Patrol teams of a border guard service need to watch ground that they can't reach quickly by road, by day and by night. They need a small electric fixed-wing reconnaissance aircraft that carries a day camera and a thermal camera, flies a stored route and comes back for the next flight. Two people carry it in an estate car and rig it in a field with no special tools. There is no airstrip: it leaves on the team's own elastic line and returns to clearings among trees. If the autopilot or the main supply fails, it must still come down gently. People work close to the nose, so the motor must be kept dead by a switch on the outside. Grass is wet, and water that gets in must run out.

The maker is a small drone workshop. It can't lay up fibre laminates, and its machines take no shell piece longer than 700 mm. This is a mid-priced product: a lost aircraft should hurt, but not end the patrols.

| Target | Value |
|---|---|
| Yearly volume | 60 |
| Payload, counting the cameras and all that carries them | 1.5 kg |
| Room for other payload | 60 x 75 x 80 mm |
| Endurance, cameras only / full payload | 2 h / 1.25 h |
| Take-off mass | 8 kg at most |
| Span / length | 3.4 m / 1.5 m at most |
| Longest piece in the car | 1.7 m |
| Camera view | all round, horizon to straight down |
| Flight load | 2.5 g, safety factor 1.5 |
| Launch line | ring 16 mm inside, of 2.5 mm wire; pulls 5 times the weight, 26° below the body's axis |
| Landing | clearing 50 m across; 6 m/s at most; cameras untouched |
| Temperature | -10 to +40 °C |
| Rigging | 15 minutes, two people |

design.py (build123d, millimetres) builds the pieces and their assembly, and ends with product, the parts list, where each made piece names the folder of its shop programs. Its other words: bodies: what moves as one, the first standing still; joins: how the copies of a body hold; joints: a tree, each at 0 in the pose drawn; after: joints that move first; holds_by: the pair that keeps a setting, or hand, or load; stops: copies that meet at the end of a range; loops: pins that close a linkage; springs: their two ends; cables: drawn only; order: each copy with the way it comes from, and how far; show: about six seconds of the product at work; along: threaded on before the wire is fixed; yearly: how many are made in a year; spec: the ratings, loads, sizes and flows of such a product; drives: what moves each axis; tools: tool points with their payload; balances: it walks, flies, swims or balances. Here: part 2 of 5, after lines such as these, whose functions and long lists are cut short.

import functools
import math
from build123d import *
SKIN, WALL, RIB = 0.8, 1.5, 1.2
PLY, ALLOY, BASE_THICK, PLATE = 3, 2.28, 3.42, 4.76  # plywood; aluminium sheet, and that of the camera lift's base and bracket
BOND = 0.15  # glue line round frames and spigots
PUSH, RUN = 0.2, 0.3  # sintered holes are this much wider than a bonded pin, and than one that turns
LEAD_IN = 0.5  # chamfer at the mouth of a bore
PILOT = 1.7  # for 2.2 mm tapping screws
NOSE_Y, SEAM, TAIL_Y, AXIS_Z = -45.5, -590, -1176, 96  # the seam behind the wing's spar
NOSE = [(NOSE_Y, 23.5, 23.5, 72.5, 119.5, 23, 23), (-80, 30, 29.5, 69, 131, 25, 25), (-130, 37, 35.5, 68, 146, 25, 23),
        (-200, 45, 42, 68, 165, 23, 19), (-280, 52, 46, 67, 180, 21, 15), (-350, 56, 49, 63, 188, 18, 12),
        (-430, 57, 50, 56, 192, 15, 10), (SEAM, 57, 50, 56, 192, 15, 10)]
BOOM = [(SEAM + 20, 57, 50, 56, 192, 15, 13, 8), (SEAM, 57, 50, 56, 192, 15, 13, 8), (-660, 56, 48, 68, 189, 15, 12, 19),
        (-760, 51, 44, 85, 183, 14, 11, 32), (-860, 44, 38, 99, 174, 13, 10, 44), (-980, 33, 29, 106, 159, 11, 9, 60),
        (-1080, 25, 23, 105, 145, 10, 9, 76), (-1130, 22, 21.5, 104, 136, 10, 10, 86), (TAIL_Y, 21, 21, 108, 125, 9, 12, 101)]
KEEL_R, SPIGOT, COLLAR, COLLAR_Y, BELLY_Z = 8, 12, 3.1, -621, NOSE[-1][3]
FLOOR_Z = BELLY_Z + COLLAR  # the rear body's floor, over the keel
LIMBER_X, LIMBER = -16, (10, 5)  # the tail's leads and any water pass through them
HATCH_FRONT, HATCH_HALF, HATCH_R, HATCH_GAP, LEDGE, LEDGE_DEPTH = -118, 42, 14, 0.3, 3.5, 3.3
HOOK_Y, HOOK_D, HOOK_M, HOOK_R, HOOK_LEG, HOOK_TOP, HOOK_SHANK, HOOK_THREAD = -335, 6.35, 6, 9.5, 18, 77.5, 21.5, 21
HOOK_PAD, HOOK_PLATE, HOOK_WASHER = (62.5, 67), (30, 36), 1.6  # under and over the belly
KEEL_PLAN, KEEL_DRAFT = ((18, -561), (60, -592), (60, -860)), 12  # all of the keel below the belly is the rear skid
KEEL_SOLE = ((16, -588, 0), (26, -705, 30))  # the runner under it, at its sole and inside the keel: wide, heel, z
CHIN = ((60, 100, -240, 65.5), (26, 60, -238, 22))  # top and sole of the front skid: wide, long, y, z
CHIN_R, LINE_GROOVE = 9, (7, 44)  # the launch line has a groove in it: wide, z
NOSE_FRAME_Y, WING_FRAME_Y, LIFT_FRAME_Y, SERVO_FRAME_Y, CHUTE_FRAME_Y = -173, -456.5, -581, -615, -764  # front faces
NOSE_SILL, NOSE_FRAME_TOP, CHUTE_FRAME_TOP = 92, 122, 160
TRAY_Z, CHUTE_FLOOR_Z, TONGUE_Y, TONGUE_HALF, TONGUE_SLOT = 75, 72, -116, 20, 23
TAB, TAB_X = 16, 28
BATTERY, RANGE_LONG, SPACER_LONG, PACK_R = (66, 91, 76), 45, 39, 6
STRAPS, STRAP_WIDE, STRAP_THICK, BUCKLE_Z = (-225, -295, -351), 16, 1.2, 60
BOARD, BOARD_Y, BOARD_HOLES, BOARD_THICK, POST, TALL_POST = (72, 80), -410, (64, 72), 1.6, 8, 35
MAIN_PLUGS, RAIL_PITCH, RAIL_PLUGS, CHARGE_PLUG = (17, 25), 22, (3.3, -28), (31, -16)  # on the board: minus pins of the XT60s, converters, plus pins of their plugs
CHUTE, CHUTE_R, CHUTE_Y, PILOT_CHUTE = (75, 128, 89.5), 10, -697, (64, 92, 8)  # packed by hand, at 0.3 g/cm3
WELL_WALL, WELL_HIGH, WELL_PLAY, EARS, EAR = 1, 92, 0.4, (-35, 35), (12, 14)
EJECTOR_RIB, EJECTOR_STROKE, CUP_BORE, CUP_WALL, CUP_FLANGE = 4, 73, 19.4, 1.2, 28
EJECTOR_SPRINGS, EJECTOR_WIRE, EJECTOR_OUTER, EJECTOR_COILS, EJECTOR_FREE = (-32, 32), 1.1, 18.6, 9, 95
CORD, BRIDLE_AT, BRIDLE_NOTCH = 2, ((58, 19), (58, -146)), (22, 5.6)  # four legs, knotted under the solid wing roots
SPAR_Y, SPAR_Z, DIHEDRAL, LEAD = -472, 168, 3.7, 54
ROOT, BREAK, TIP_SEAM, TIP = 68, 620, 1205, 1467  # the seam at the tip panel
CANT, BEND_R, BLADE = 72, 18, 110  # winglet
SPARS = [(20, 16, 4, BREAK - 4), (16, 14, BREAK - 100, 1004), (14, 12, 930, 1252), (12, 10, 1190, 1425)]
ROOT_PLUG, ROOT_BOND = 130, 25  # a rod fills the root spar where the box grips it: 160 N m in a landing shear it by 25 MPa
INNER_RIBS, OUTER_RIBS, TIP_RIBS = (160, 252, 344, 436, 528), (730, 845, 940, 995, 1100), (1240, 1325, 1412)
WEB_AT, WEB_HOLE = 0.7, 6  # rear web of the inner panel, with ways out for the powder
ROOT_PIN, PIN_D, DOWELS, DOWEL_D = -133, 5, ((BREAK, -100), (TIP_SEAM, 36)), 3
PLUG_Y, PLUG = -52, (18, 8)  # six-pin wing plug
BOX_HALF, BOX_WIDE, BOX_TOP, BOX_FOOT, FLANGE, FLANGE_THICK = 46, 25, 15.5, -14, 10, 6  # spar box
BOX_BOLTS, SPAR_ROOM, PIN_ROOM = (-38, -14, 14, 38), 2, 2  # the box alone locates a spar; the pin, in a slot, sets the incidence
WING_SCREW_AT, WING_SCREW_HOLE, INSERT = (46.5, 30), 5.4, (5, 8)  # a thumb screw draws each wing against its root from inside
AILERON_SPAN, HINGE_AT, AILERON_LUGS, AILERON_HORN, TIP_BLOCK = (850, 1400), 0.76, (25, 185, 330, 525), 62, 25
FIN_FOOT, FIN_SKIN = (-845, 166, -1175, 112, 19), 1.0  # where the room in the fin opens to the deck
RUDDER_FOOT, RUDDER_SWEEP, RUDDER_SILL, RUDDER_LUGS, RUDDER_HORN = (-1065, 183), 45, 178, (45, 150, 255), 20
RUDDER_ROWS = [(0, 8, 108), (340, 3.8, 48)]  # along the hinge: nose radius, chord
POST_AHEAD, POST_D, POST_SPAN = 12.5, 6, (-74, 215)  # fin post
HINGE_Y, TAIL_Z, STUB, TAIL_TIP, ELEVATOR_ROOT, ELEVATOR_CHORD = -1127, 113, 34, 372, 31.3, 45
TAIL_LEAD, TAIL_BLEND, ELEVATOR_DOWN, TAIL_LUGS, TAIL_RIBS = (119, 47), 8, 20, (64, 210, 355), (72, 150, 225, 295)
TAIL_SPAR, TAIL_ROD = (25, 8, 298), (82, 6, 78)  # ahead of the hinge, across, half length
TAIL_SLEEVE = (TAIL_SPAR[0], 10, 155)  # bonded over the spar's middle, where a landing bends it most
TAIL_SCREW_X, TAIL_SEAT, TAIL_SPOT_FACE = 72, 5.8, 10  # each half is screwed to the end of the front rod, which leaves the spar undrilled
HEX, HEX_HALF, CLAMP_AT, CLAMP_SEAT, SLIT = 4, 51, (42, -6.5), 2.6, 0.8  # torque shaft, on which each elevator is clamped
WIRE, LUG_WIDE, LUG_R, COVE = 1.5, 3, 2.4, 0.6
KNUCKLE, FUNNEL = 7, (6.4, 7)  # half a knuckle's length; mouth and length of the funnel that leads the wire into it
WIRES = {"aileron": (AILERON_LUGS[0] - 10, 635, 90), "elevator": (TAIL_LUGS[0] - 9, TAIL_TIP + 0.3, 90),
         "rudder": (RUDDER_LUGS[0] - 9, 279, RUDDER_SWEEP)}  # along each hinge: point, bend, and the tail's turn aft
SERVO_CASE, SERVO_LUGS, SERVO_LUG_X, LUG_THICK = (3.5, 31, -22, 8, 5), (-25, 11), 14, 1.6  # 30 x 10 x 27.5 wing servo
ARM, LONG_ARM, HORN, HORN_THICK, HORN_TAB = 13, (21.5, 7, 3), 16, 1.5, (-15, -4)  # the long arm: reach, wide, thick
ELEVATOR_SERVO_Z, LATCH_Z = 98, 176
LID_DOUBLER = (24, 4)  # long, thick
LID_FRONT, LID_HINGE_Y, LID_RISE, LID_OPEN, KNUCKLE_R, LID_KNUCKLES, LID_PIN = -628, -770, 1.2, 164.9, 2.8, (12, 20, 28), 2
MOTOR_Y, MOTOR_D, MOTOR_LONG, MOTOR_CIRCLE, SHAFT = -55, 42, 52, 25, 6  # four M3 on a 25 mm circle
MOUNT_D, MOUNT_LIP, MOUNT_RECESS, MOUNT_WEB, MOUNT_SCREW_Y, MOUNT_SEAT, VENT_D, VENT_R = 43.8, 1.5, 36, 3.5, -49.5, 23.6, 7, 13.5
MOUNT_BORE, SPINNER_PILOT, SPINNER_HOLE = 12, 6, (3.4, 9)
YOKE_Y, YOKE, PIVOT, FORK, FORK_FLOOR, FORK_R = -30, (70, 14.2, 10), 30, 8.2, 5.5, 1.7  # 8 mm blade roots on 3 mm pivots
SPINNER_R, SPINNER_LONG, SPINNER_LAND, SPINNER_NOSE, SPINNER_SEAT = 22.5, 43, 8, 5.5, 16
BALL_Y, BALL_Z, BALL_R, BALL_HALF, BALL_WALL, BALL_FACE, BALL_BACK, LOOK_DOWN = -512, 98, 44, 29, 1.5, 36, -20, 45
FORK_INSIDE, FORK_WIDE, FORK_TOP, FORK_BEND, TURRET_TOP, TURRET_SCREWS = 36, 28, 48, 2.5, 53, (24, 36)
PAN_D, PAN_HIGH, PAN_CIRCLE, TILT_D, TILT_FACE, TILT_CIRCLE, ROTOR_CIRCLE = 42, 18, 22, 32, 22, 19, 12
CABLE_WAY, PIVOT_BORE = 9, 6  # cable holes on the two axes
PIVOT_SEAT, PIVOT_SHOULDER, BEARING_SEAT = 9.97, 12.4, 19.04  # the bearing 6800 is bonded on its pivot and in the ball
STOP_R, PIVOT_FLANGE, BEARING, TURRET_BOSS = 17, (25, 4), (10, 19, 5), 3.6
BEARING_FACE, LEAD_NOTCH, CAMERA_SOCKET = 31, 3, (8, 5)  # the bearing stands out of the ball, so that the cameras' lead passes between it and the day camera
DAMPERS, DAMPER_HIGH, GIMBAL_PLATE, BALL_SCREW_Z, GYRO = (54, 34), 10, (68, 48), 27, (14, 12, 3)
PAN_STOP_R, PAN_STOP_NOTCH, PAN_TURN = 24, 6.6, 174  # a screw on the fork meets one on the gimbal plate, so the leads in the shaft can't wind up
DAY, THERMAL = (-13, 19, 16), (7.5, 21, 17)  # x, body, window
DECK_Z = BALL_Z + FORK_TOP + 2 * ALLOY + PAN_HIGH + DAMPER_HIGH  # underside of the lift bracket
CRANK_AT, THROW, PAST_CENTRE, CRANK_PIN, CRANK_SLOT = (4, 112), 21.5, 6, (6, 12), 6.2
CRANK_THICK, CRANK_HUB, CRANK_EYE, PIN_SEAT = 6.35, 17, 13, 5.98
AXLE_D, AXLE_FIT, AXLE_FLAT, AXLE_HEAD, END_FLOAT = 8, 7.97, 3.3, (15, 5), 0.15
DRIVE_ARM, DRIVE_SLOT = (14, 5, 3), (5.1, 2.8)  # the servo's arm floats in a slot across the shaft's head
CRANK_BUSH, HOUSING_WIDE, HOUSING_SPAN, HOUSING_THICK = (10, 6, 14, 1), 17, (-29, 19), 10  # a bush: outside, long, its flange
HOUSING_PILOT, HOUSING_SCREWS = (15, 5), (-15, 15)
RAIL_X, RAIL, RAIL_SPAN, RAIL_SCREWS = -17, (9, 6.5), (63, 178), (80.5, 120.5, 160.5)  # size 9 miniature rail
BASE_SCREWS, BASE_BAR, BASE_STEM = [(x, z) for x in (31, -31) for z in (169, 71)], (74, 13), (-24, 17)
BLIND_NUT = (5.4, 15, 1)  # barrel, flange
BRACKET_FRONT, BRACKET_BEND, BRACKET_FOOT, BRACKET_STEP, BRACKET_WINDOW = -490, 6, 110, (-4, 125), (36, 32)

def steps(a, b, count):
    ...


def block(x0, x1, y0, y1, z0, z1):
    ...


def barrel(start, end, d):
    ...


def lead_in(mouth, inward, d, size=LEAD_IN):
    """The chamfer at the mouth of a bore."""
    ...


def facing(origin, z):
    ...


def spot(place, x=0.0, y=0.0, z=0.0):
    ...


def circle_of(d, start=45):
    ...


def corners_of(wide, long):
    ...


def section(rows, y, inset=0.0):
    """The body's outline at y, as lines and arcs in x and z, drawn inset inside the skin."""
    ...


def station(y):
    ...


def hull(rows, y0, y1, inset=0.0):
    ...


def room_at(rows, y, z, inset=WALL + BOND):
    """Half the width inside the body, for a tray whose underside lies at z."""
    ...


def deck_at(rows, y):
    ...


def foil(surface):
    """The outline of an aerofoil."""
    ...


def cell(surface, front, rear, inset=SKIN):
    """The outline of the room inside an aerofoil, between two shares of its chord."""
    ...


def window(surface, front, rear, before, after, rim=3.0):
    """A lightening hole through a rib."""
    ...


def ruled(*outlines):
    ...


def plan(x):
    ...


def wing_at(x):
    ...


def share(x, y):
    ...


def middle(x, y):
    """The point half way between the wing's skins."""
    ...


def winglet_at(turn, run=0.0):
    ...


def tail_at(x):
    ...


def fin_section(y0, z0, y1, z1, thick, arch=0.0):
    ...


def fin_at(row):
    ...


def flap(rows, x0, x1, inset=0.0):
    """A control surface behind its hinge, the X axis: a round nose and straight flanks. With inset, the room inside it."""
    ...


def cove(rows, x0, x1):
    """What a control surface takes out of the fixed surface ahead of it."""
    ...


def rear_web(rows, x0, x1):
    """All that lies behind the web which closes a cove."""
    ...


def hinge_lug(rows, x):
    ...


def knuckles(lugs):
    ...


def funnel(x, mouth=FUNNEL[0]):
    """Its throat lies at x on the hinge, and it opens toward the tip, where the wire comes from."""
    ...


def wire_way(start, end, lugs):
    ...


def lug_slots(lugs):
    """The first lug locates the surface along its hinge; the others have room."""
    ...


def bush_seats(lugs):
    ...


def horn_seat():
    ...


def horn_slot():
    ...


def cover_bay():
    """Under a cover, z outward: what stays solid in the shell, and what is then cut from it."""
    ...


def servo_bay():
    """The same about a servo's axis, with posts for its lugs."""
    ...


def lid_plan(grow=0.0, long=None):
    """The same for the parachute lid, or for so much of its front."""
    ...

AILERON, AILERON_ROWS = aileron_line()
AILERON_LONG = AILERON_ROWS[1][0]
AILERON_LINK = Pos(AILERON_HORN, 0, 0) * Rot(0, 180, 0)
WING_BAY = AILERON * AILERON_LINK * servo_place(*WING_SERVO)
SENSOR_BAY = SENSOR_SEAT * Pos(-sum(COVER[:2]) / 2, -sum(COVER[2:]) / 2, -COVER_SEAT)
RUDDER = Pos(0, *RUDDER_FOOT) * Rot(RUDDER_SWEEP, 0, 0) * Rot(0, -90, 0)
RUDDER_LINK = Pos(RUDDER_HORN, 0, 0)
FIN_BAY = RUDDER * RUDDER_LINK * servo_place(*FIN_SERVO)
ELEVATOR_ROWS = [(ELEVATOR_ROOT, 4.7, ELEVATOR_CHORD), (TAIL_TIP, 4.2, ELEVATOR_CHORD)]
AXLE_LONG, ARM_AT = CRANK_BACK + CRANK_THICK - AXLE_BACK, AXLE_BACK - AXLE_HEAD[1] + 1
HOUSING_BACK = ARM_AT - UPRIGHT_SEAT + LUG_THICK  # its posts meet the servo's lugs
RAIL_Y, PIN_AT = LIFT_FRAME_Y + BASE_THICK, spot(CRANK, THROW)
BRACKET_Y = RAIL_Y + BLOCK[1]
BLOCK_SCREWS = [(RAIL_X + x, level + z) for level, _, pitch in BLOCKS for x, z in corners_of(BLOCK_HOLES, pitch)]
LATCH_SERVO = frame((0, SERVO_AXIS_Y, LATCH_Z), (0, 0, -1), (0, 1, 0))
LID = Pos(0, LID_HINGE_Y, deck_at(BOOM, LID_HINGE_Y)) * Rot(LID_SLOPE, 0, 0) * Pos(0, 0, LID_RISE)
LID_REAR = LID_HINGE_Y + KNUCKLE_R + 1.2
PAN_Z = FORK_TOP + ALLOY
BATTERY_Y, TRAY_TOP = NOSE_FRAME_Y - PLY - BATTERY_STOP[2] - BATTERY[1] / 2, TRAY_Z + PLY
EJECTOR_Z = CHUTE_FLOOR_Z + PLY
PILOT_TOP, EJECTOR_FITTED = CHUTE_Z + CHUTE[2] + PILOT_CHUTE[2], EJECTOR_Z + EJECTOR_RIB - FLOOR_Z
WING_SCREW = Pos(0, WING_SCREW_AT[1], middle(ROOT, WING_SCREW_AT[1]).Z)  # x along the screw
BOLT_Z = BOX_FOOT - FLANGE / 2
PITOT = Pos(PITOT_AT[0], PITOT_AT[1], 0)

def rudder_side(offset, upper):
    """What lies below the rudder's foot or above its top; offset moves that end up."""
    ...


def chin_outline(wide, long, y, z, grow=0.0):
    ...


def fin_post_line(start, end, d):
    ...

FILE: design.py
def make_parachute_lid():
    inner, mid, _ = LID_KNUCKLES
    with BuildPart() as lid:
        add(hull(BOOM, SEAM, TAIL_Y))
        add(lid_plan(), mode=Mode.INTERSECT)
        ribs = Compound([block(side * (inner + 3), side * (mid - 3), LID_FRONT - 16, LID_REAR + 1, PILOT_TOP, 200)
                         for side in (1, -1)])  # they hold the pack down on its springs
        # A doubler inside the ledge ties the hook and the bridle's notches to the ribs
        doubler = lid_plan(-LEDGE - 2 * HATCH_GAP, LID_DOUBLER[0]).cut(hull(BOOM, LID_FRONT, LID_REAR - 10, LID_DOUBLER[1]))
        add(hull(BOOM, COLLAR_Y, TAIL_Y - 1, WALL).cut(ribs).cut(doubler), mode=Mode.SUBTRACT)
        for side in (1, -1):
            add([LID * barrel((side * inner, 0, 0), (side * mid, 0, 0), 2 * KNUCKLE_R), LID * block(side * inner, side * mid, 0, 7, -2, 0.5)])
        add(LID * barrel((-30, 0, 0), (30, 0, 0), LID_PIN + RUN), mode=Mode.SUBTRACT)
        with BuildSketch(Plane.YZ):  # hook under the latch arm
            stem, toe, top = LID_FRONT - 12.5, LID_FRONT - 5.5, LATCH_Z - LONG_ARM[2] / 2 - 0.2
            Polygon((stem, deck_at(BOOM, stem) - 0.6), (stem - 3, deck_at(BOOM, stem - 3) - 0.6), (stem - 3, top - 3), (toe, top - 3), (toe, top),
                    (stem, top), align=None)
        extrude(amount=6, both=True)
        with BuildSketch(station(toe + 1)):  # ramps on which the arm draws the lid down
            for side in (1, -1):
                Polygon(*[(side * 2.5, top), (side * 7, top - 1.3), (side * 7, top + 1), (side * 2.5, top + 1)][::side], align=None)
        extrude(amount=toe + 1 - stem, mode=Mode.SUBTRACT)
        with BuildSketch(Plane.XY.offset(LATCH_Z)):  # the bridle leaves by two notches
            with Locations((-BRIDLE_NOTCH[0], LID_FRONT), (BRIDLE_NOTCH[0], LID_FRONT)):
                SlotOverall(22, BRIDLE_NOTCH[1], rotation=90)
        extrude(amount=20, mode=Mode.SUBTRACT)
    return lid.part


def well_outline(grow=0.0):
    with BuildSketch() as outline:
        RectangleRounded(CHUTE[0] + 2 + 2 * grow, CHUTE[1] + 2 + 2 * grow, CHUTE_R + 1 + grow)
    return outline.sketch.face()


def make_parachute_well():
    """Lets the pack out over smooth walls; its rim stops the ejector's ears at the end of their slots."""
    slots = EAR[1] + EJECTOR_STROKE
    with BuildPart() as well:
        extrude(well_outline(WELL_WALL), amount=WELL_HIGH)
        extrude(Pos(0, 0, slots) * well_outline(2 * WELL_WALL), amount=WELL_HIGH - slots)
        with BuildSketch():
            add(well_outline(3))
            Rectangle(100, CHUTE[1] + 2 + 2 * WELL_WALL - 0.4, mode=Mode.INTERSECT)
        extrude(amount=WALL)
        extrude(well_outline(), amount=WELL_HIGH, mode=Mode.SUBTRACT)
        with BuildSketch():
            with Locations([(0, y) for y in EARS]):
                Rectangle(100, EAR[0] + 2 * WELL_PLAY)
        extrude(amount=slots, mode=Mode.SUBTRACT)
    return well.part


def make_ejector_plate():
    inner = CHUTE[0] / 2 + 1 - WELL_PLAY
    with BuildPart() as plate:
        extrude(well_outline(-WELL_PLAY), amount=EJECTOR_RIB + WALL)
        with BuildSketch():  # hollow below, but for its rim, two ribs and the springs' spigots
            add(well_outline(-WELL_PLAY - RIB))
            with GridLocations(CUP_BORE + 12, 0, 2, 1):
                Rectangle(RIB, 200, mode=Mode.SUBTRACT)
            with Locations([(0, y) for y in EJECTOR_SPRINGS]):
                Circle(EJECTOR_OUTER / 2 - EJECTOR_WIRE - RUN, mode=Mode.SUBTRACT)
                Circle(EJECTOR_OUTER / 2 - EJECTOR_WIRE - RUN - RIB)
        extrude(amount=EJECTOR_RIB, mode=Mode.SUBTRACT)
        with BuildSketch():
            with Locations([(side * (inner + 0.9), y) for side in (1, -1) for y in EARS]):
                Rectangle(3, EAR[0])
        extrude(amount=EAR[1])
    return plate.part


def make_spring_cup():
    """Its flange lies under the body's floor, so the keel presses it home; its rim stands free in the parachute's floor."""
    high, bore, outside = EJECTOR_Z - 0.5 - BELLY_Z, CUP_BORE / 2, CUP_BORE / 2 + CUP_WALL
    with BuildPart() as cup:
        with BuildSketch(Plane.XZ):
            Polygon((0, 0), (CUP_FLANGE / 2, 0), (CUP_FLANGE / 2, WALL), (outside, WALL), (outside, high), (bore + 0.4, high), (bore, high - 1),
                    (bore, COLLAR), (0, COLLAR), align=None)
        revolve(axis=Axis.Z)
    return cup.part


def make_belly_skid():
    """The keel. Its ends lean in toward the sole."""
    (nose, front), (wide, shoulder), (_, end) = KEEL_PLAN
    top = BELLY_Z - 0.1
    plan = lambda z, back: tray_outline([(wide, end + 0.3 + back), (wide, shoulder - back), (nose, front - back)]).translate((0, 0, z)).outer_wire()
    with BuildPart() as skid:
        add(hull(BOOM, front + 1, end - 10))
        for runner, heel, z in KEEL_SOLE:
            with BuildSketch(Plane.XY.offset(z)):
                with Locations((0, heel)):
                    RectangleRounded(runner, front - heel, 3, align=(Align.CENTER, Align.MIN))
        loft(ruled=True)
        add(ruled(plan(top, 0), plan(-1, (top + 1) * math.tan(math.radians(KEEL_DRAFT)))), mode=Mode.INTERSECT)
    return skid.part


def make_chin_skid():
    sole, (wide, roof) = CHIN[1][3], LINE_GROOVE
    with BuildPart() as skid:
        loft([chin_outline(*CHIN[0]), chin_outline(*CHIN[1])], ruled=True)
        fillet(skid.edges().group_by(Axis.Z)[0], 3)
        with BuildSketch(Plane.XZ) as groove:
            Polygon((wide / 2 + 0.8, sole - 1), (wide / 2, roof), (-wide / 2, roof), (-wide / 2 - 0.8, sole - 1), align=None)
            fillet(groove.vertices().group_by(Axis.Y)[-1], 3)
        extrude(amount=-HOOK_Y, mode=Mode.SUBTRACT)
    return skid.part


# ---------------------------------------------------------------- Wing

def wing_rib(x, bore, thick=RIB, front=True, rear=(20, 0.66)):
    """A rib from x outward, with a collar on the spar and lightening holes."""
    with BuildPart() as rib:
        add(block(x, x + thick, -200, 60, -25, 25))
        holes = [window(wing_at(x), share(x, -rear[0]), rear[1], 1, 3)] + [window(wing_at(x), 0.07, share(x, 16), 1, 3)] * front
        add(holes, mode=Mode.SUBTRACT)
        if bore:
            add(block(x - 3, x + thick + 3, -bore / 2 - 1.5, bore / 2 + 1.5, -25, 25))
    return rib.part


def pin_boss(x, y, reach, d):
    return block(x, x + reach, y - d / 2 - 2, y + d / 2 + 2, -25, 25)


def pin_hole(x, y, reach, d):
    return barrel(middle(x, y) - Vector(reach, 0, 0), middle(x, y) + Vector(reach, 0, 0), d + PUSH)


def spar_bore(k):
    outside, _, start, end = SPARS[k]
    return barrel((max(start, ROOT + ROOT_BOND), 0, 0), (end + 8, 0, 0), outside + PUSH)


def wing_room(x0, x1):
    return ruled(cell(wing_at(x0), 0.012, 0.945), cell(wing_at(x1), 0.012, 0.945))


def inner_web():
    line = lambda x: LEAD - WEB_AT * plan(x)[0]
    with BuildPart() as web:
        with BuildSketch():
            Polygon((ROOT, line(ROOT) - 1), (BREAK, line(BREAK) - 1), (BREAK, line(BREAK)), (ROOT, line(ROOT)), align=None)
        extrude(amount=25, both=True)
        with Locations([facing(middle(x, line(x)), (0, 1, 0)) for rib in (ROOT, *INNER_RIBS) for x in (rib + 28, rib + 64)]):
            Cylinder(WEB_HOLE / 2, 6, mode=Mode.SUBTRACT)
    return web.part


@functools.cache
def make_right_inner_wing():
    d, joint, (keep, cut) = SPARS[0][0], DOWELS[0], cover_bay()
    with BuildPart() as room:
        add(wing_room(ROOT + 0.5, BREAK - 0.5))
        add([wing_rib(x, d) for x in INNER_RIBS], mode=Mode.SUBTRACT)
        add(inner_web(), mode=Mode.SUBTRACT)
        add([block(ROOT, ROOT + 1.5, -200, 60, -25, 25), block(BREAK - 1.5, BREAK, -200, 60, -25, 25)], mode=Mode.SUBTRACT)
        add([pin_boss(ROOT, 0, ROOT_BOND, d), pin_boss(BREAK, 0, -18, d), pin_boss(*joint, -12, DOWEL_D), pin_boss(ROOT, PLUG_Y, 10, PLUG[0] - 1),
             pin_boss(ROOT, ROOT_PIN, 20, PIN_D), pin_boss(ROOT, WING_SCREW_AT[1], 14, INSERT[0] + 2)], mode=Mode.SUBTRACT)
        add([SENSOR_BAY * solid for solid in keep], mode=Mode.SUBTRACT)
    with BuildPart() as wing:
        add(ruled(foil(wing_at(ROOT)), foil(wing_at(BREAK))))
        add([room.part, window(wing_at(ROOT), 0.51, 0.68, 1, 3), window(wing_at(BREAK), share(BREAK, -20), 0.66, 3, 1)], mode=Mode.SUBTRACT)
        add(barrel((ROOT - 1, 0, 0), (BREAK, 0, 0), d + 0.1).fuse(spar_bore(0), lead_in((ROOT, 0, 0), (1, 0, 0), d + 0.1)), mode=Mode.SUBTRACT)
        add([SENSOR_BAY * solid for solid in cut], mode=Mode.SUBTRACT)
        add([pin_hole(*joint, 10.5, DOWEL_D), pin_hole(ROOT, ROOT_PIN, 18.5, PIN_D),
             WING_SCREW * barrel((ROOT - 1, 0, 0), (ROOT + INSERT[1] + 3, 0, 0), INSERT[0]),
             Pos(middle(ROOT, PLUG_Y)) * block(-1, 12, -PLUG[0] / 2 - 0.1, PLUG[0] / 2 + 0.1, -PLUG[1] / 2 - 0.1, PLUG[1] / 2 + 0.1)], mode=Mode.SUBTRACT)
    return wing.part


def aileron_cut():
    return AILERON * cove(AILERON_ROWS, -0.8, AILERON_LONG + 0.8)


def tip_guide():
    """The aileron wire's way through the winglet and the block beside the aileron."""
    return AILERON * barrel((AILERON_LONG - 1, 0, 0), (WIRES["aileron"][1] + 5, 0, 0), WIRE + RUN).fuse(funnel(AILERON_LONG + TIP_BLOCK - FUNNEL[1], 4.6))


@functools.cache
def outer_wing():
    keep, cut = servo_bay()
    with BuildPart() as room:
        add(wing_room(BREAK + 1.5, TIP_SEAM - 1.5))
        add(AILERON * rear_web(AILERON_ROWS, -2, AILERON_LONG), mode=Mode.SUBTRACT)
        add([wing_rib(x, SPARS[1][0]) for x in OUTER_RIBS], mode=Mode.SUBTRACT)
        add([pin_boss(BREAK, 0, 12, SPARS[1][0]), pin_boss(TIP_SEAM, 0, -12, SPARS[2][0]), pin_boss(*DOWELS[0], 12, DOWEL_D),
             pin_boss(*DOWELS[1], -12, DOWEL_D),
             PITOT * barrel((0, 0, -25), (0, 0, -3), 11), *(WING_BAY * solid for solid in keep)], mode=Mode.SUBTRACT)
    with BuildPart() as wing:
        add(ruled(foil(wing_at(BREAK)), foil(wing_at(TIP_SEAM))))
        add([room.part, window(wing_at(BREAK), share(BREAK, -20), 0.66, 1, 3), window(wing_at(TIP_SEAM), share(TIP_SEAM, -14), 0.66, 3, 1)], mode=Mode.SUBTRACT)
        add(aileron_cut(), mode=Mode.SUBTRACT)
        add([AILERON * hinge_lug(AILERON_ROWS, x) for x in AILERON_LUGS[:-1]])
        add([WING_BAY * solid for solid in cut], mode=Mode.SUBTRACT)
        add([spar_bore(1).fuse(spar_bore(2)), *(AILERON * seat for seat in bush_seats(AILERON_LUGS[:-1])),
             *(pin_hole(*dowel, 10.5, DOWEL_D) for dowel in DOWELS)], mode=Mode.SUBTRACT)
    return wing.part


def make_right_outer_wing():
    return outer_wing()


def make_left_outer_wing():
    with BuildPart() as wing:
        add(outer_wing())
        add(PITOT * barrel((0, 0, -25), (0, 0, 0), 6 + PUSH), mode=Mode.SUBTRACT)  # socket of the pitot mast
    return wing.part.mirror(Plane.YZ)


@functools.cache
def make_right_wing_tip():
    turns = steps(0, CANT, 4)
    with BuildPart() as room:
        add(ruled(cell(wing_at(TIP_SEAM + 1.5), 0.015, 0.92), cell(wing_at(TIP), 0.015, 0.92)))
        add(AILERON * rear_web(AILERON_ROWS, 0, AILERON_LONG + 2), mode=Mode.SUBTRACT)
        add([wing_rib(x, SPARS[k][0], rear=(12, 0.66)) for x, k in zip(TIP_RIBS, (2, 3, 3))], mode=Mode.SUBTRACT)
        add([pin_boss(TIP_SEAM, 0, 8, SPARS[2][0]), pin_boss(*DOWELS[1], 12, DOWEL_D), block(TIP - 3, TIP + 1, -200, 60, -25, 25),
             AILERON * block(AILERON_LONG, AILERON_LONG + TIP_BLOCK, -3, 3, -10, 10)], mode=Mode.SUBTRACT)
    with BuildPart() as tip:
        add(ruled(foil(wing_at(TIP_SEAM)), foil(wing_at(TIP))))
        add(Solid.make_loft([foil(winglet_at(turn)) for turn in turns]))
        add(ruled(foil(winglet_at(CANT)), foil(winglet_at(CANT, BLADE))))
        passage = ruled(cell(wing_at(TIP - 4), 0.06, 0.62, 1.2), *(cell(winglet_at(turn), 0.06, 0.62, 1.2) for turn in turns[1:]),
                        cell(winglet_at(CANT, 6), 0.03, 0.85), cell(winglet_at(CANT, BLADE - 1.5), 0.06, 0.78))
        add([room.part, window(wing_at(TIP_SEAM), share(TIP_SEAM, -14), 0.66, 1, 3)], mode=Mode.SUBTRACT)
        add(passage, mode=Mode.SUBTRACT)
        add(aileron_cut(), mode=Mode.SUBTRACT)
        add(AILERON * hinge_lug(AILERON_ROWS, AILERON_LUGS[-1]))
        add([spar_bore(2).fuse(spar_bore(3)), tip_guide(), pin_hole(*DOWELS[1], 10.5, DOWEL_D)], mode=Mode.SUBTRACT)
        add([AILERON * seat for seat in bush_seats(AILERON_LUGS[-1:])], mode=Mode.SUBTRACT)
    return tip.part


@functools.cache
def make_right_aileron():
    guides = (*AILERON_LUGS, AILERON_HORN)
    with BuildPart() as aileron:
        add(flap(AILERON_ROWS, 0, AILERON_LONG))
        add(flap(AILERON_ROWS, -1, AILERON_LONG + 1, SKIN).cut(*knuckles(guides), AILERON_LINK * horn_seat()), mode=Mode.SUBTRACT)
        add([*lug_slots(AILERON_LUGS), AILERON_LINK * horn_slot()], mode=Mode.SUBTRACT)
        add(wire_way(0, AILERON_LONG, guides), mode=Mode.SUBTRACT)
    return aileron.part


def make_left_inner_wing():
    return make_right_inner_wing().mirror(Plane.YZ)


def make_left_wing_tip():
    return make_right_wing_tip().mirror(Plane.YZ)


def make_left_aileron():
    return make_right_aileron().mirror(Plane.YZ)


# ---------------------------------------------------------------- Tail

def make_tailplane_half():
    (spar_y, spar_d, _), (_, sleeve_d, sleeve_end), (rod_y, rod_d, rod_end) = TAIL_SPAR, TAIL_SLEEVE, TAIL_ROD
    vent = lambda x, before, after: window(tail_at(x), *((0.26, 0.5) if x < 100 else (0.08, 0.36 if x < 200 else 0.22)), before, after, 2)
    with BuildPart() as room:
        add(ruled(cell(tail_at(STUB + 1.5), 0.015, 0.8), cell(tail_at(TAIL_TIP - 1), 0.02, 0.8)))
        add(rear_web(ELEVATOR_ROWS, STUB, TAIL_TIP), mode=Mode.SUBTRACT)
        add([block(x, x + RIB, -50, 130, -15, 15).cut(vent(x, 1, 3)) for x in TAIL_RIBS], mode=Mode.SUBTRACT)
        add([pin_boss(x - 5, spar_y, 10, sleeve_d if x < sleeve_end else spar_d) for x in (STUB + 2, *TAIL_RIBS)], mode=Mode.SUBTRACT)
        add([pin_boss(STUB, rod_y, 9, rod_d), pin_boss(rod_end + 2, rod_y, -15, TAIL_SPOT_FACE)], mode=Mode.SUBTRACT)
    with BuildPart() as half:
        add(ruled(foil(tail_at(STUB)), foil(tail_at(TAIL_TIP))))
        add([room.part, vent(STUB, 1, 3)], mode=Mode.SUBTRACT)
        add(cove(ELEVATOR_ROWS, STUB - 1, TAIL_TIP + 1), mode=Mode.SUBTRACT)
        add([hinge_lug(ELEVATOR_ROWS, x) for x in TAIL_LUGS])
        add([barrel((0, y, 0), (end + 0.5, y, 0), d + 0.1) for y, d, end in (TAIL_SPAR, TAIL_SLEEVE, TAIL_ROD)], mode=Mode.SUBTRACT)
        add(bush_seats(TAIL_LUGS), mode=Mode.SUBTRACT)
        for side in (1, -1):
            with Locations(facing((TAIL_SCREW_X, rod_y, side * (TAIL_SEAT + 3)), (0, 0, side))):
                CounterBoreHole(1.6, TAIL_SPOT_FACE / 2, 3, depth=10)
    return half.part


def make_elevator():
    with BuildPart() as elevator:
        add(flap(ELEVATOR_ROWS, ELEVATOR_ROOT, TAIL_TIP))
        solid = [*knuckles(TAIL_LUGS), block(0, HEX_HALF + 1.5, CLAMP_AT[1] - 3.5, 10, -10, 10), block(0, TAIL_LUGS[0], -4, 10, -10, 10)]
        add(flap(ELEVATOR_ROWS, ELEVATOR_ROOT - 1, TAIL_TIP - 1, SKIN).cut(*solid), mode=Mode.SUBTRACT)
        add(lug_slots(TAIL_LUGS), mode=Mode.SUBTRACT)
        add(wire_way(TAIL_LUGS[0] - 10, TAIL_TIP, TAIL_LUGS), mode=Mode.SUBTRACT)
        with BuildSketch(Plane.YZ):  # a slit socket, which the screw behind it draws shut on the shaft
            RegularPolygon((HEX + 0.1) / 2, 6, major_radius=False)
            Rectangle(12, SLIT, align=(Align.MAX, Align.CENTER))
        extrude(amount=HEX_HALF + 2, mode=Mode.SUBTRACT)
        add(lead_in((ELEVATOR_ROOT, 0, 0), (1, 0, 0), HEX + 0.3, 0.8), mode=Mode.SUBTRACT)
        add(barrel((*CLAMP_AT, -CLAMP_SEAT), (*CLAMP_AT, CLAMP_SEAT), 2 + RUN), mode=Mode.SUBTRACT)
        for side in (1, -1):  # either pocket takes the screw's head, or keeps its nut from turning
            with BuildSketch(Plane.XY.offset(side * CLAMP_SEAT)):
                with Locations(CLAMP_AT):
                    RegularPolygon((4 + PUSH) / 2, 6, major_radius=False)
            extrude(amount=side * 3, mode=Mode.SUBTRACT)
    return elevator.part


def make_fin():
    keep, cut = servo_bay()
    long = RUDDER_ROWS[1][0]
    with BuildPart() as room:
        add(ruled(*(cell(surface, 0.04, 0.8, FIN_SKIN) for surface in (fin_section(*FIN_FOOT), *(fin_at(row) for row in (4, 4.5, 5, 5.5, 6, 6.5, 6.98))))))
        add((RUDDER * rear_web(RUDDER_ROWS, -2, long)).cut(rudder_side(-2.4, False)), mode=Mode.SUBTRACT)
        add([RUDDER * block(x, x + 8, 0, POST_AHEAD + POST_D / 2 + 1.5, -15, 15) for x in (-14, 70, 140, POST_SPAN[1] - 7)], mode=Mode.SUBTRACT)
        add([FIN_BAY * solid for solid in keep], mode=Mode.SUBTRACT)
    with BuildPart() as fin:
        add(Solid.make_loft([foil(fin_at(row)) for row in steps(0, 7, 21)]))
        add(room.part, mode=Mode.SUBTRACT)
        add(hull(BOOM, SEAM, TAIL_Y, -0.1), mode=Mode.SUBTRACT)
        add((RUDDER * cove(RUDDER_ROWS, -0.8, long)).cut(rudder_side(-1.2, False)), mode=Mode.SUBTRACT)
        add([RUDDER * hinge_lug(RUDDER_ROWS, x) for x in RUDDER_LUGS])
        add([FIN_BAY * solid for solid in cut], mode=Mode.SUBTRACT)
        add([fin_post_line(POST_SPAN[0], POST_SPAN[1] + 0.5, POST_D + 0.1), *(RUDDER * seat for seat in bush_seats(RUDDER_LUGS))], mode=Mode.SUBTRACT)
    return fin.part

def make_rudder():
    long, back = RUDDER_ROWS[1][0], RUDDER.inverse()
    with BuildPart() as rudder:
        add(flap(RUDDER_ROWS, 0, long))
        add([back * rudder_side(0, True), back * rudder_side(1, False)], mode=Mode.SUBTRACT)
        add(flap(RUDDER_ROWS, -1, long, SKIN).cut(*knuckles(RUDDER_LUGS), RUDDER_LINK * horn_seat(), back * rudder_side(-1, True)), mode=Mode.SUBTRACT)
        add([*lug_slots(RUDDER_LUGS), RUDDER_LINK * horn_slot()], mode=Mode.SUBTRACT)
        add(wire_way(RUDDER_LUGS[0] - 10, long, RUDDER_LUGS), mode=Mode.SUBTRACT)
    return rudder.part


# ---------------------------------------------------------------- Plywood frames and trays

def tab_slots(xs, z, wide=TAB):
    with BuildSketch() as slots:
        with Locations([(x, z + PLY / 2) for x in xs]):
            Rectangle(wide + 2 * BOND, PLY + 2 * BOND)
    return slots.sketch


def make_nose_frame():
    """Open above its sill, for the cooling air, the leads and the motor on its way in."""
    with BuildPart() as plate:
        with BuildSketch():
            add(Face(section(NOSE, NOSE_FRAME_Y, WALL + BOND)))
            add(tab_slots([0], TRAY_Z, 2 * TONGUE_HALF), mode=Mode.SUBTRACT)
            with Locations((0, NOSE_FRAME_TOP)):
                Rectangle(130, 80, align=(Align.CENTER, Align.MIN), mode=Mode.SUBTRACT)
            with Locations((0, NOSE_SILL)):
                RectangleRounded(MOTOR_D + 4, 60, 14, align=(Align.CENTER, Align.MIN), mode=Mode.SUBTRACT)
            with Locations((0, HOOK_PAD[1])):  # lets water run aft
                RectangleRounded(HOOK_PLATE[0] + 6, 7, 1, mode=Mode.SUBTRACT)
        extrude(amount=PLY)
    return plate.part


def make_wing_frame():
    with BuildPart() as plate:
        with BuildSketch():
            add(Face(section(NOSE, WING_FRAME_Y, WALL + BOND)))
            with Locations((0, 122)):
                Rectangle(130, 120, mode=Mode.INTERSECT)
            add(tab_slots((-TAB_X, TAB_X), TRAY_Z), mode=Mode.SUBTRACT)
            with Locations([(x, SPAR_Z + BOLT_Z) for x in BOX_BOLTS]):
                Circle(2.25, mode=Mode.SUBTRACT)
            with Locations((0, 113.5)):
                RectangleRounded(91, 55, 6, mode=Mode.SUBTRACT)
            with Locations((-24, 170), (24, 170)):
                SlotOverall(34, 16, mode=Mode.SUBTRACT)
        extrude(amount=PLY)
    return plate.part


def make_lift_frame():
    """Bonded in the rear body's spigot, over the keel's toe. The lift's base is screwed to its front."""
    foot, top = HOUSING_SPAN
    with BuildPart() as plate:
        with BuildSketch():
            add(Face(section(NOSE, LIFT_FRAME_Y, COLLAR + BOND)))
            with Locations(BASE_SCREWS):
                Circle(BLIND_NUT[0] / 2 + 0.05, mode=Mode.SUBTRACT)
            with Locations([(RAIL_X, z) for z in RAIL_SCREWS]):
                Circle(4.5, mode=Mode.SUBTRACT)
            with Locations((CRANK_AT[0], CRANK_AT[1] + (foot + top) / 2)):  # the crank's housing and its servo pass through
                RectangleRounded(HOUSING_WIDE + 6, top - foot + 6, 3, mode=Mode.SUBTRACT)
            with Locations((-51, 128), (51, 128)):  # cables pass along the walls
                RectangleRounded(20, 32, 4, mode=Mode.SUBTRACT)
        extrude(amount=PLY)
    return plate.part


def servo_cutout(place):
    """A servo's case and screws as they pass through the servo frame."""
    x0, x1, y0, y1, _ = SERVO_CASE
    flat = lambda x, y: (spot(place, x, y).X, spot(place, x, y).Z)
    with BuildSketch() as cutout:
        Polygon(flat(x0 - 7, y0 - 0.3), flat(x0 - 7, y1 + 0.3), flat(x1 + 0.3, y1 + 0.3), flat(x1 + 0.3, y0 - 0.3), align=None)
        with Locations([flat(SERVO_LUG_X, y) for y in SERVO_LUGS]):
            Circle(1.1)
    return cutout.sketch


def make_servo_frame():
    with BuildPart() as plate:
        with BuildSketch():
            add(Face(section(BOOM, SERVO_FRAME_Y - PLY, COLLAR + BOND)))
            with Locations((0, LATCH_Z - 4)):
                Rectangle(130, 40, align=(Align.CENTER, Align.MIN), mode=Mode.SUBTRACT)
            Rectangle(130, 2 * (FLOOR_Z + BOND), mode=Mode.SUBTRACT)
            add([servo_cutout(LATCH_SERVO), tab_slots((-42, 42), CHUTE_FLOOR_Z, 10)], mode=Mode.SUBTRACT)
            with Locations((LIMBER_X, FLOOR_Z)):  # the tail's leads
                RectangleRounded(16, 20, 4, mode=Mode.SUBTRACT)
            with Locations((0, 110)):
                RectangleRounded(50, 50, 10, mode=Mode.SUBTRACT)
        extrude(amount=PLY)
    return plate.part


def make_nut_plate():
    """Lies round the case of the latch's servo, whose two screws go into it."""
    _, end, y0, y1, _ = SERVO_CASE
    with BuildPart() as plate:
        with BuildSketch():
            with Locations((end + 4.4, (y0 + y1) / 2)):
                RectangleRounded(end + 8.4 - SERVO_LUG_X, y1 - y0 + 13, 2, align=(Align.MAX, Align.CENTER))
            with Locations((end + 0.4, (y0 + y1) / 2)):
                RectangleRounded(end, y1 - y0 + 0.8, 0.5, align=(Align.MAX, Align.CENTER), mode=Mode.SUBTRACT)
            with Locations([(SERVO_LUG_X, y) for y in SERVO_LUGS]):
                Circle(1, mode=Mode.SUBTRACT)
        extrude(amount=ALLOY)
    return plate.part


def make_parachute_frame():
    with BuildPart() as plate:
        with BuildSketch():
            add(Face(section(BOOM, CHUTE_FRAME_Y - PLY, WALL + BOND)))
            with Locations((0, CHUTE_FRAME_TOP)):
                Rectangle(130, 40, align=(Align.CENTER, Align.MIN), mode=Mode.SUBTRACT)
            Rectangle(130, 2 * CHUTE_FLOOR_Z, mode=Mode.SUBTRACT)  # it stands on the last floor rib
            add(tab_slots((-TAB, TAB), CHUTE_FLOOR_Z), mode=Mode.SUBTRACT)
            with Locations((0, 118)):
                RectangleRounded(66, 60, 14, mode=Mode.SUBTRACT)
        extrude(amount=PLY)
    return plate.part


def tray_outline(edge):
    """A tray that meets both walls; edge lists (half width, y) from rear to front."""
    return Face(Wire.make_polygon([*edge, *((-x, y) for x, y in reversed(edge))]))


def make_battery_tray():
    rear = NOSE_FRAME_Y - PLY
    with BuildPart() as tray:
        with BuildSketch():
            add(tray_outline([(room_at(NOSE, y, TRAY_Z), y) for y in steps(WING_FRAME_Y, rear, 9)] + [(TONGUE_HALF, rear), (TONGUE_HALF, TONGUE_Y)]))
            with Locations((-TAB_X, WING_FRAME_Y), (TAB_X, WING_FRAME_Y)):
                Rectangle(TAB, 2 * PLY)
            with Locations((0, NOSE_FRAME_Y - 1)):  # the motor's bell passes between the tongue's prongs
                RectangleRounded(TONGUE_SLOT, 80, 1, align=(Align.CENTER, Align.MIN), mode=Mode.SUBTRACT)
            with Locations([(side * (BATTERY[0] / 2 + 1.2), y) for side in (1, -1) for y in STRAPS]):
                Rectangle(2.4, STRAP_WIDE + 4, mode=Mode.SUBTRACT)
            with Locations([(x, BATTERY_Y - RANGE_LONG / 2) for x in (-14, 14)]):
                SlotOverall(110, 16, rotation=90, mode=Mode.SUBTRACT)
            with Locations((0, HOOK_Y)):
                Circle(10, mode=Mode.SUBTRACT)
            with Locations((0, BOARD_Y)):
                RectangleRounded(44, 56, 10, mode=Mode.SUBTRACT)
                with GridLocations(*BOARD_HOLES, 2, 2):
                    Circle(1.65, mode=Mode.SUBTRACT)
        extrude(amount=PLY)
    return tray.part


def make_radio_tray():
    """Stands on four spacers over the power board and lifts out through the hatch; its notch leaves the two main plugs free."""
    with BuildPart() as tray:
        with BuildSketch():
            RectangleRounded(BOARD[0], BOARD[1] + 4, 3)
            with Locations((0, MAIN_PLUGS[1] - 6)):
                RectangleRounded(52, 40, 5, align=(Align.CENTER, Align.MIN), mode=Mode.SUBTRACT)
            with GridLocations(*BOARD_HOLES, 2, 2):
                Circle(1.65, mode=Mode.SUBTRACT)
        extrude(amount=PLY)
    return tray.part


def make_parachute_floor():
    front = SERVO_FRAME_Y - PLY
    with BuildPart() as floor:
        with BuildSketch():
            add(tray_outline([(room_at(BOOM, y, CHUTE_FLOOR_Z, inset), y) for y, inset in ((CHUTE_FRAME_Y, WALL + BOND), (front, COLLAR + 0.4))]))
            with Locations((-42, front), (42, front)):
                Rectangle(10, 2 * PLY)
            with Locations((-TAB, CHUTE_FRAME_Y), (TAB, CHUTE_FRAME_Y)):
                Rectangle(TAB, 2 * PLY)
            with Locations([(0, CHUTE_Y + y) for y in EJECTOR_SPRINGS]):
                Circle(CUP_BORE / 2 + CUP_WALL + LEAD_IN, mode=Mode.SUBTRACT)
            with Locations([(x, CHUTE_Y + y) for x in (-26, 26) for y in (0, *EJECTOR_SPRINGS)]):  # air follows the ejector
                Circle(7, mode=Mode.SUBTRACT)
        extrude(amount=PLY)
    return floor.part


# ---------------------------------------------------------------- Machined pieces

BOX_DRILL, BOX_REAMED, BOX_MOUTH = 19.5, 2.5, 45


def make_spar_box():
    """Takes both wing spars at their dihedral and carries their bending across the body."""
    d = SPARS[0][0]
    with BuildPart() as box:
        with BuildSketch(Plane.YZ):
            front, flange = BOX_WIDE / 2, BOX_WIDE / 2 - FLANGE_THICK
            Polygon((-front, BOX_TOP), (-front, BOX_FOOT), (flange, BOX_FOOT), (flange, BOX_FOOT - FLANGE), (front, BOX_FOOT - FLANGE), (front, BOX_TOP),
                    align=None)
        extrude(amount=BOX_HALF, both=True)
        for turn in (0, 180):
            with Locations(Rot(0, 0, turn) * Rot(0, 90 - DIHEDRAL, 0)):
                with Locations((0, 0, -1)):
                    Cylinder(BOX_DRILL / 2, 60, align=(Align.CENTER, Align.CENTER, Align.MIN), mode=Mode.SUBTRACT)
                with Locations((0, 0, BOX_REAMED)):
                    Cylinder(d / 2, 60, align=(Align.CENTER, Align.CENTER, Align.MIN), mode=Mode.SUBTRACT)
                with Locations((0, 0, BOX_MOUTH)):
                    Cone(d / 2, d / 2 + 3, 3, align=(Align.CENTER, Align.CENTER, Align.MIN), mode=Mode.SUBTRACT)
        with Locations([facing((x, BOX_WIDE / 2, BOLT_Z), (0, 1, 0)) for x in BOX_BOLTS]):
            Hole(2, FLANGE_THICK + 1)
    return box.part


def make_motor_mount():
    high = NOSE_Y - MOTOR_Y
    with BuildPart() as mount:
        with BuildSketch(Plane.XZ):
            Polygon((MOUNT_BORE / 2, 0), (MOUNT_D / 2 - 0.5, 0), (MOUNT_D / 2, 0.5), (MOUNT_D / 2, high), (NOSE[0][1], high), (NOSE[0][1], high + MOUNT_LIP),
                    (MOUNT_RECESS / 2, high + MOUNT_LIP), (MOUNT_RECESS / 2, MOUNT_WEB), (MOUNT_BORE / 2, MOUNT_WEB), align=None)
        revolve(axis=Axis.Z)
        with Locations((0, 0, MOUNT_WEB)):
            with Locations(circle_of(MOTOR_CIRCLE)):
                Hole(1.7, MOUNT_WEB)
            with Locations(circle_of(2 * VENT_R, 0)):
                Hole(VENT_D / 2, MOUNT_WEB)
        with Locations([facing((x, y, MOUNT_SCREW_Y - MOTOR_Y), (x, y, 0)) for x, y in circle_of(MOUNT_D, 0)]):
            Hole(1.5, 5)
    return mount.part


def make_propeller_yoke():
    long, wide, thick = YOKE
    with BuildPart() as yoke:
        with BuildSketch():
            SlotOverall(long, thick)
            with GridLocations(2 * PIVOT, 0, 2, 1):
                Circle(1.55, mode=Mode.SUBTRACT)
        extrude(amount=wide / 2, both=True)
        with BuildSketch(Plane.XZ):
            Circle(SHAFT / 2)
            with GridLocations(2 * (PIVOT - FORK_FLOOR + 10), 0, 2, 1):
                RectangleRounded(20, FORK, FORK_R)
        extrude(amount=thick, both=True, mode=Mode.SUBTRACT)
        with Locations((0, 0, wide / 2)):
            Hole(2, wide / 2)
        add(lead_in((0, -thick / 2, 0), (0, 1, 0), SHAFT, 0.3), mode=Mode.SUBTRACT)
    return yoke.part


def spinner_curve():
    """Radius of the spinner's ogive, which leaves its cylinder without a corner."""
    run, drop = SPINNER_LONG - SPINNER_LAND, SPINNER_R - SPINNER_NOSE
    return (run ** 2 + drop ** 2) / (2 * drop)


SPINNER_FLOOR, SPINNER_ROOM, SPINNER_SLOT = YOKE_Y + YOKE[2] / 2, (19, 21), YOKE[1] + 0.4


def make_spinner():
    with BuildPart() as spinner:
        with BuildSketch(Plane.XZ):
            with BuildLine():
                land, pilot = (SPINNER_R, SPINNER_LAND - SPINNER_LONG), SPINNER_FLOOR + SPINNER_PILOT
                shank, head = (d / 2 for d in SPINNER_HOLE)
                Polyline(land, (SPINNER_R, -SPINNER_LONG), (SPINNER_ROOM[1], -SPINNER_LONG), (SPINNER_ROOM[0], SPINNER_FLOOR), (SHAFT / 2, SPINNER_FLOOR),
                         (SHAFT / 2, pilot), (shank, pilot), (shank, -SPINNER_SEAT), (head, -SPINNER_SEAT), (head, 0), (SPINNER_NOSE, 0))
                RadiusArc((SPINNER_NOSE, 0), land, spinner_curve())
            make_face()
        revolve(axis=Axis.Z)
        with Locations((0, 0, SPINNER_FLOOR)):
            Box(60, SPINNER_SLOT, 30, align=(Align.CENTER, Align.CENTER, Align.MAX), mode=Mode.SUBTRACT)
    return spinner.part


def make_tilt_pivot():
    (flange, thick), wide, shoulder = PIVOT_FLANGE, BEARING[2], FORK_INSIDE - BEARING_FACE
    bore, seat, collar = PIVOT_BORE / 2, PIVOT_SEAT / 2, PIVOT_SHOULDER / 2
    with BuildPart() as pivot:
        with BuildSketch(Plane.XZ):
            Polygon((bore, 0), (flange / 2, 0), (flange / 2, thick), (collar, thick), (collar, shoulder), (seat, shoulder),
                    (seat, shoulder + wide - 0.4), (seat - 0.4, shoulder + wide), (bore, shoulder + wide), align=None)
        revolve(axis=Axis.Z)
        with Locations([(x, y, thick) for x, y in circle_of(TILT_CIRCLE)]):
            Hole(1.25, thick)
    return pivot.part


# ---------------------------------------------------------------- Camera lift

def make_lift_base():
    wide, high = BASE_BAR
    foot, top = min(z for _, z in BASE_SCREWS), max(z for _, z in BASE_SCREWS)
    with BuildPart() as base:
        with BuildSketch() as outline:
            with Locations((0, foot), (0, top)):
                Rectangle(wide, high)
            with Locations((BASE_STEM[0], foot)):
                Rectangle(BASE_STEM[1] - BASE_STEM[0], top - foot, align=(Align.MIN, Align.MIN))
            fillet(outline.vertices(), 5)
            with Locations(*BASE_SCREWS, *((RAIL_X, z) for z in RAIL_SCREWS)):
                Circle(2.25, mode=Mode.SUBTRACT)
            with Locations(CRANK_AT):
                Circle((HOUSING_PILOT[0] + PUSH) / 2, mode=Mode.SUBTRACT)
                with Locations([(0, z) for z in HOUSING_SCREWS]):
                    Circle(1.7, mode=Mode.SUBTRACT)
        extrude(amount=BASE_THICK)
    return base.part


SERVO_GAP = (SERVO_CASE[2] - 0.5, SERVO_CASE[3] + 0.5)  # between the housing's posts


def make_crank_housing():
    """Its pilot stands in the base, its bore takes the shaft's two bushes, and its posts carry the servo."""
    (foot, top), (pilot, long), bore = HOUSING_SPAN, HOUSING_PILOT, CRANK_BUSH[0]
    with BuildPart() as housing:
        with BuildSketch():
            with Locations(((foot + top) / 2, 0)):
                RectangleRounded(top - foot, HOUSING_WIDE, 2)
        extrude(amount=HOUSING_BACK)
        add(block(*SERVO_GAP, -HOUSING_WIDE, HOUSING_WIDE, -HOUSING_THICK, HOUSING_BACK), mode=Mode.SUBTRACT)
        Cylinder(pilot / 2, long, align=(Align.CENTER, Align.CENTER, Align.MIN))
        chamfer(housing.edges().group_by(Axis.Z)[-1], 0.3)
        with Locations((0, 0, long)):
            Hole(bore / 2, long + HOUSING_THICK)
        add([lead_in((0, 0, long), (0, 0, -1), bore, 0.3), lead_in((0, 0, -HOUSING_THICK), (0, 0, 1), bore, 0.3)], mode=Mode.SUBTRACT)
        add([barrel((x, 0, 0), (x, 0, -7.5), 3) for x in HOUSING_SCREWS], mode=Mode.SUBTRACT)
        add([barrel((x, 0, HOUSING_BACK), (x, 0, HOUSING_BACK + 8.5), 2) for x in SERVO_LUGS], mode=Mode.SUBTRACT)
    return housing.part


def make_crank_shaft():
    (head, thick), (slot, deep) = AXLE_HEAD, DRIVE_SLOT
    with BuildPart() as shaft:
        with BuildSketch(Plane.XZ):
            Polygon((0, -thick), (head / 2, -thick), (head / 2, 0), (AXLE_FIT / 2, 0), (AXLE_FIT / 2, AXLE_LONG - 0.4), (AXLE_FIT / 2 - 0.4, AXLE_LONG),
                    (0, AXLE_LONG), align=None)
        revolve(axis=Axis.Z)
        add(block(-AXLE_FLAT, -AXLE_D, -AXLE_D, AXLE_D, AXLE_LONG - CRANK_THICK, AXLE_LONG), mode=Mode.SUBTRACT)  # flat for the set screw
        add(block(-head, head, -slot / 2, slot / 2, -thick, deep - thick), mode=Mode.SUBTRACT)
    return shaft.part


def crank_outline():
    lean = math.degrees(math.asin((CRANK_HUB - CRANK_EYE) / 2 / THROW))
    with BuildSketch() as outline:
        with BuildLine():
            eye, hub = CenterArc((THROW, 0), CRANK_EYE / 2, lean - 90, 180 - 2 * lean), CenterArc((0, 0), CRANK_HUB / 2, 90 - lean, 180 + 2 * lean)
            Line(eye @ 1, hub @ 0)
            Line(hub @ 1, eye @ 0)
        make_face()
    return outline.sketch.face()


def make_crank():
    with BuildPart() as crank:
        extrude(crank_outline(), amount=CRANK_THICK, dir=(0, 0, 1))
        with Locations((0, 0, CRANK_THICK)):
            CounterSinkHole(AXLE_D / 2, AXLE_D / 2 + 0.3, counter_sink_angle=90)
            with Locations((THROW, 0)):
                CounterSinkHole(PIN_SEAT / 2, PIN_SEAT / 2 + 0.3, counter_sink_angle=90)
        add(barrel((0, 0, CRANK_THICK / 2), (-CRANK_HUB, 0, CRANK_THICK / 2), 3), mode=Mode.SUBTRACT)
    return crank.part


def make_lift_bracket():
    """Rides on the rail's two blocks and carries the turret on its dampers; the crank's pin runs in its slot."""
    with BuildPart() as bracket:
        with BuildSketch(Plane.YZ):
            for grow, mode in ((PLATE, Mode.ADD), (0, Mode.SUBTRACT)):
                with Locations((BRACKET_Y + PLATE - grow, DECK_Z + grow)):
                    RectangleRounded(150, 150, BRACKET_BEND + grow, align=(Align.MIN, Align.MAX), mode=mode)
            with Locations((BRACKET_FRONT, BRACKET_FOOT)):
                Rectangle(100, 100, align=(Align.MAX, Align.MIN), mode=Mode.INTERSECT)
        extrude(amount=GIMBAL_PLATE[0] / 2, both=True)
        extrude(Plane.XY.offset(DECK_Z) * bracket_top_cuts(), amount=PLATE, mode=Mode.SUBTRACT)
        extrude(station(BRACKET_Y + PLATE) * bracket_leg_cuts(), amount=PLATE, mode=Mode.SUBTRACT)
        with Locations([(x, BALL_Y + y, DECK_Z + PLATE) for x, y in corners_of(*DAMPERS)]):
            Hole(1.7, PLATE)
        with Locations([facing((x, BRACKET_Y + PLATE, z), (0, 1, 0)) for x, z in BLOCK_SCREWS]):
            Hole(1.7, PLATE)
    return bracket.part


def bracket_top_cuts():
    wide, long = BRACKET_WINDOW
    with BuildSketch() as cuts:
        with Locations((0, BALL_Y - long / 2)):
            RectangleRounded(wide, 2 * long, 12, align=(Align.CENTER, Align.MIN))
    return cuts.sketch


def bracket_leg_cuts():
    """The slot's left end is the crank's stop."""
    left, right = PIN_AT.X - CRANK_PIN[0] / 2, CRANK_AT[0] + THROW + CRANK_SLOT / 2 + LEAD_IN
    with BuildSketch() as cuts:
        with Locations(((left + right) / 2, PIN_AT.Z)):
            SlotOverall(right - left, CRANK_SLOT)
        with Locations(BRACKET_STEP):
            RectangleRounded(60, 40, 5, align=(Align.MIN, Align.MAX))
    return cuts.sketch


# ---------------------------------------------------------------- Camera turret

def make_gimbal_plate():
    with BuildPart() as plate:
        with BuildSketch():
            RectangleRounded(*GIMBAL_PLATE, 7)
            Circle(CABLE_WAY / 2, mode=Mode.SUBTRACT)
            with Locations(*circle_of(PAN_CIRCLE), *corners_of(*DAMPERS)):
                Circle(1.65, mode=Mode.SUBTRACT)
            with Locations((-PAN_STOP_R, 0)):
                Circle(6, mode=Mode.SUBTRACT)
            with Locations((PAN_STOP_R, 0)):
                Circle(1.45, mode=Mode.SUBTRACT)
        extrude(amount=ALLOY)
    return plate.part


def make_pan_fork():
    with BuildPart() as fork:
        for grow, mode in ((ALLOY, Mode.ADD), (0, Mode.SUBTRACT)):
            with BuildSketch(Plane.XZ):
                with Locations((0, FORK_TOP + grow)):
                    RectangleRounded(2 * (FORK_INSIDE + grow), 100 - grow, FORK_BEND + grow, align=(Align.CENTER, Align.MAX))
            extrude(amount=FORK_WIDE, both=True, mode=mode)
        with BuildSketch(Plane.YZ):
            Circle(FORK_WIDE / 2)
            Rectangle(FORK_WIDE, 60, align=(Align.CENTER, Align.MIN))
            Circle(CABLE_WAY / 2, mode=Mode.SUBTRACT)
            with Locations(circle_of(TILT_CIRCLE)):
                Circle(1.45, mode=Mode.SUBTRACT)
            with Locations((0, STOP_R)):
                Circle(1.25, mode=Mode.SUBTRACT)
            with Locations([(0, z) for z in TURRET_SCREWS]):
                Circle(1, mode=Mode.SUBTRACT)
        extrude(amount=50, both=True, mode=Mode.INTERSECT)
        with Locations((0, 0, PAN_Z)):
            Hole(CABLE_WAY / 2, 3)
            with Locations(circle_of(PAN_CIRCLE)):
                Hole(1.65, 3)
            with Locations((-PAN_STOP_R, 0)):
                Hole(1.45, 3)
    return fork.part


def make_turret_cover():
    seat = FORK_INSIDE + ALLOY
    with BuildPart() as cover:
        with BuildSketch(Plane.XZ):
            for r, top, mode in ((BALL_R, TURRET_TOP, Mode.ADD), (BALL_R - RIB, TURRET_TOP - RIB, Mode.SUBTRACT)):
                with BuildSketch(mode=mode):
                    Circle(r)
                    Rectangle(2 * r, top, align=(Align.CENTER, Align.MIN))
            with Locations((PAN_D / 2 + 1, 0)):
                Rectangle(60, 140, align=(Align.MIN, Align.CENTER), mode=Mode.INTERSECT)
        revolve(axis=Axis.Z)
        add([block(-50, 0.1, -50, 50, -50, 70), block(0, BALL_HALF + 0.7, -50, 50, -50, 22)], mode=Mode.SUBTRACT)
        add([barrel((seat, 0, z), (BALL_R - 0.6, 0, z), 8) for z in TURRET_SCREWS])
        with Locations([facing((BALL_R, 0, z), (1, 0, 0)) for z in TURRET_SCREWS]):
            CounterBoreHole(1.2, 2.2, BALL_R - seat - TURRET_BOSS, depth=8)
        with BuildSketch(Plane.XY.offset(TURRET_TOP)):  # the pan's stop screw stands in this notch
            SlotCenterToCenter(2 * PAN_STOP_R, PAN_STOP_NOTCH)
        extrude(amount=-RIB, mode=Mode.SUBTRACT)
    return cover.part


def ball_drum(inset):
    with BuildPart() as drum:
        with BuildSketch():
            Circle(BALL_R - inset)
            Rectangle(2 * (BALL_HALF - inset), BALL_R, align=(Align.CENTER, Align.MIN), mode=Mode.INTERSECT)
        revolve(axis=Axis.X)
    return drum.part.rotate(Axis.X, 100)


def make_camera_ball():
    _, outer, wide = BEARING
    with BuildPart() as room:
        add(ball_drum(BALL_WALL))
        add([block(-40, 40, BALL_FACE - 2, 50, -50, 50), barrel((TILT_FACE - 2, 0, 0), (40, 0, 0), TILT_D + 5),
             barrel((wide + 1 - BEARING_FACE, 0, 0), (-40, 0, 0), outer + 4)], mode=Mode.SUBTRACT)
        add([block(-3, 3, BALL_BACK, BALL_BACK + 10, side * (BALL_SCREW_Z - 3), side * 50) for side in (1, -1)], mode=Mode.SUBTRACT)
    with BuildPart() as ball:
        add(ball_drum(0))
        add(block(-40, 40, BALL_BACK - ALLOY, BALL_FACE, -50, 50), mode=Mode.INTERSECT)
        add(room.part, mode=Mode.SUBTRACT)
        add(barrel((-BALL_HALF, 0, 0), (-BEARING_FACE, 0, 0), outer + 4))
        with Locations(facing((BALL_HALF, 0, 0), (1, 0, 0))):
            Hole(TILT_D / 2 + 1, BALL_HALF - TILT_FACE)
        with Locations([facing((TILT_FACE, y, z), (1, 0, 0)) for y, z in circle_of(ROTOR_CIRCLE)]):
            Hole(1.4, 3)
        with Locations(facing((-BEARING_FACE, 0, 0), (-1, 0, 0))):
            CounterBoreHole(outer / 2 - 1, BEARING_SEAT / 2, wide, depth=wide + 2)
        add(lead_in((-BEARING_FACE, 0, 0), (1, 0, 0), outer, 0.4), mode=Mode.SUBTRACT)
        add(block(wide - BEARING_FACE, 0, 0, -outer, -LEAD_NOTCH / 2, LEAD_NOTCH / 2), mode=Mode.SUBTRACT)  # the cameras' lead runs aft through this notch
        with BuildSketch(Plane.YZ.offset(-BALL_HALF)):  # the stop screw runs in this slot
            with BuildLine():
                arc = CenterArc((0, 0), STOP_R, 88, 94)
            SlotArc(arc, 3.1)
        extrude(amount=BALL_WALL + 0.5, mode=Mode.SUBTRACT)
        for x, _, pane in (DAY, THERMAL):
            with Locations(facing((x, BALL_FACE, 0), (0, 1, 0))):
                CounterBoreHole(pane / 2 - 1.5, pane / 2 + 0.1, 1, depth=3)
        with Locations([facing((0, BALL_BACK, side * BALL_SCREW_Z), (0, -1, 0)) for side in (1, -1)]):
            Hole(PILOT / 2, 7.5)
    return ball.part


def make_ball_cap():
    seat = BALL_BACK - ALLOY
    with BuildPart() as room:
        add(ball_drum(BALL_WALL))
        add([barrel((0, 0, z), (0, -50, z), 7.4) for z in (-BALL_SCREW_Z, BALL_SCREW_Z)], mode=Mode.SUBTRACT)
    with BuildPart() as cap:
        add(ball_drum(0))
        add(block(-40, 40, seat, -50, -50, 50), mode=Mode.INTERSECT)
        add(room.part, mode=Mode.SUBTRACT)
        with Locations([facing((0, -BALL_R, z), (0, -1, 0)) for z in (-BALL_SCREW_Z, BALL_SCREW_Z)]):
            CounterBoreHole(1.25, 2.45, BALL_R + seat - 1.5, depth=30)
    return cap.part


CAMERA_SCREWS = [(x, z) for x, _, _ in (DAY, THERMAL) for z in (-6.5, 6.5)]


def make_camera_plate():
    with BuildPart() as plate:
        with BuildSketch() as outline:
            left, right, ear = DAY[0] - DAY[1] / 2, THERMAL[0] + THERMAL[1] / 2, BALL_SCREW_Z + 4.5
            Polygon((right, -12), (right, 12), (4.5, ear), (-4.5, ear), (left, 12), (left, -12), (-4.5, -ear), (4.5, -ear), align=None)
            fillet(outline.vertices(), 3)
            with Locations(*CAMERA_SCREWS, (0, BALL_SCREW_Z), (0, -BALL_SCREW_Z)):
                Circle(1.25, mode=Mode.SUBTRACT)
            with Locations((DAY[0], 0)):  # the lead is plugged in here once the cameras are in the ball
                RectangleRounded(*CAMERA_SOCKET, 1, mode=Mode.SUBTRACT)
        extrude(amount=ALLOY)
    return plate.part
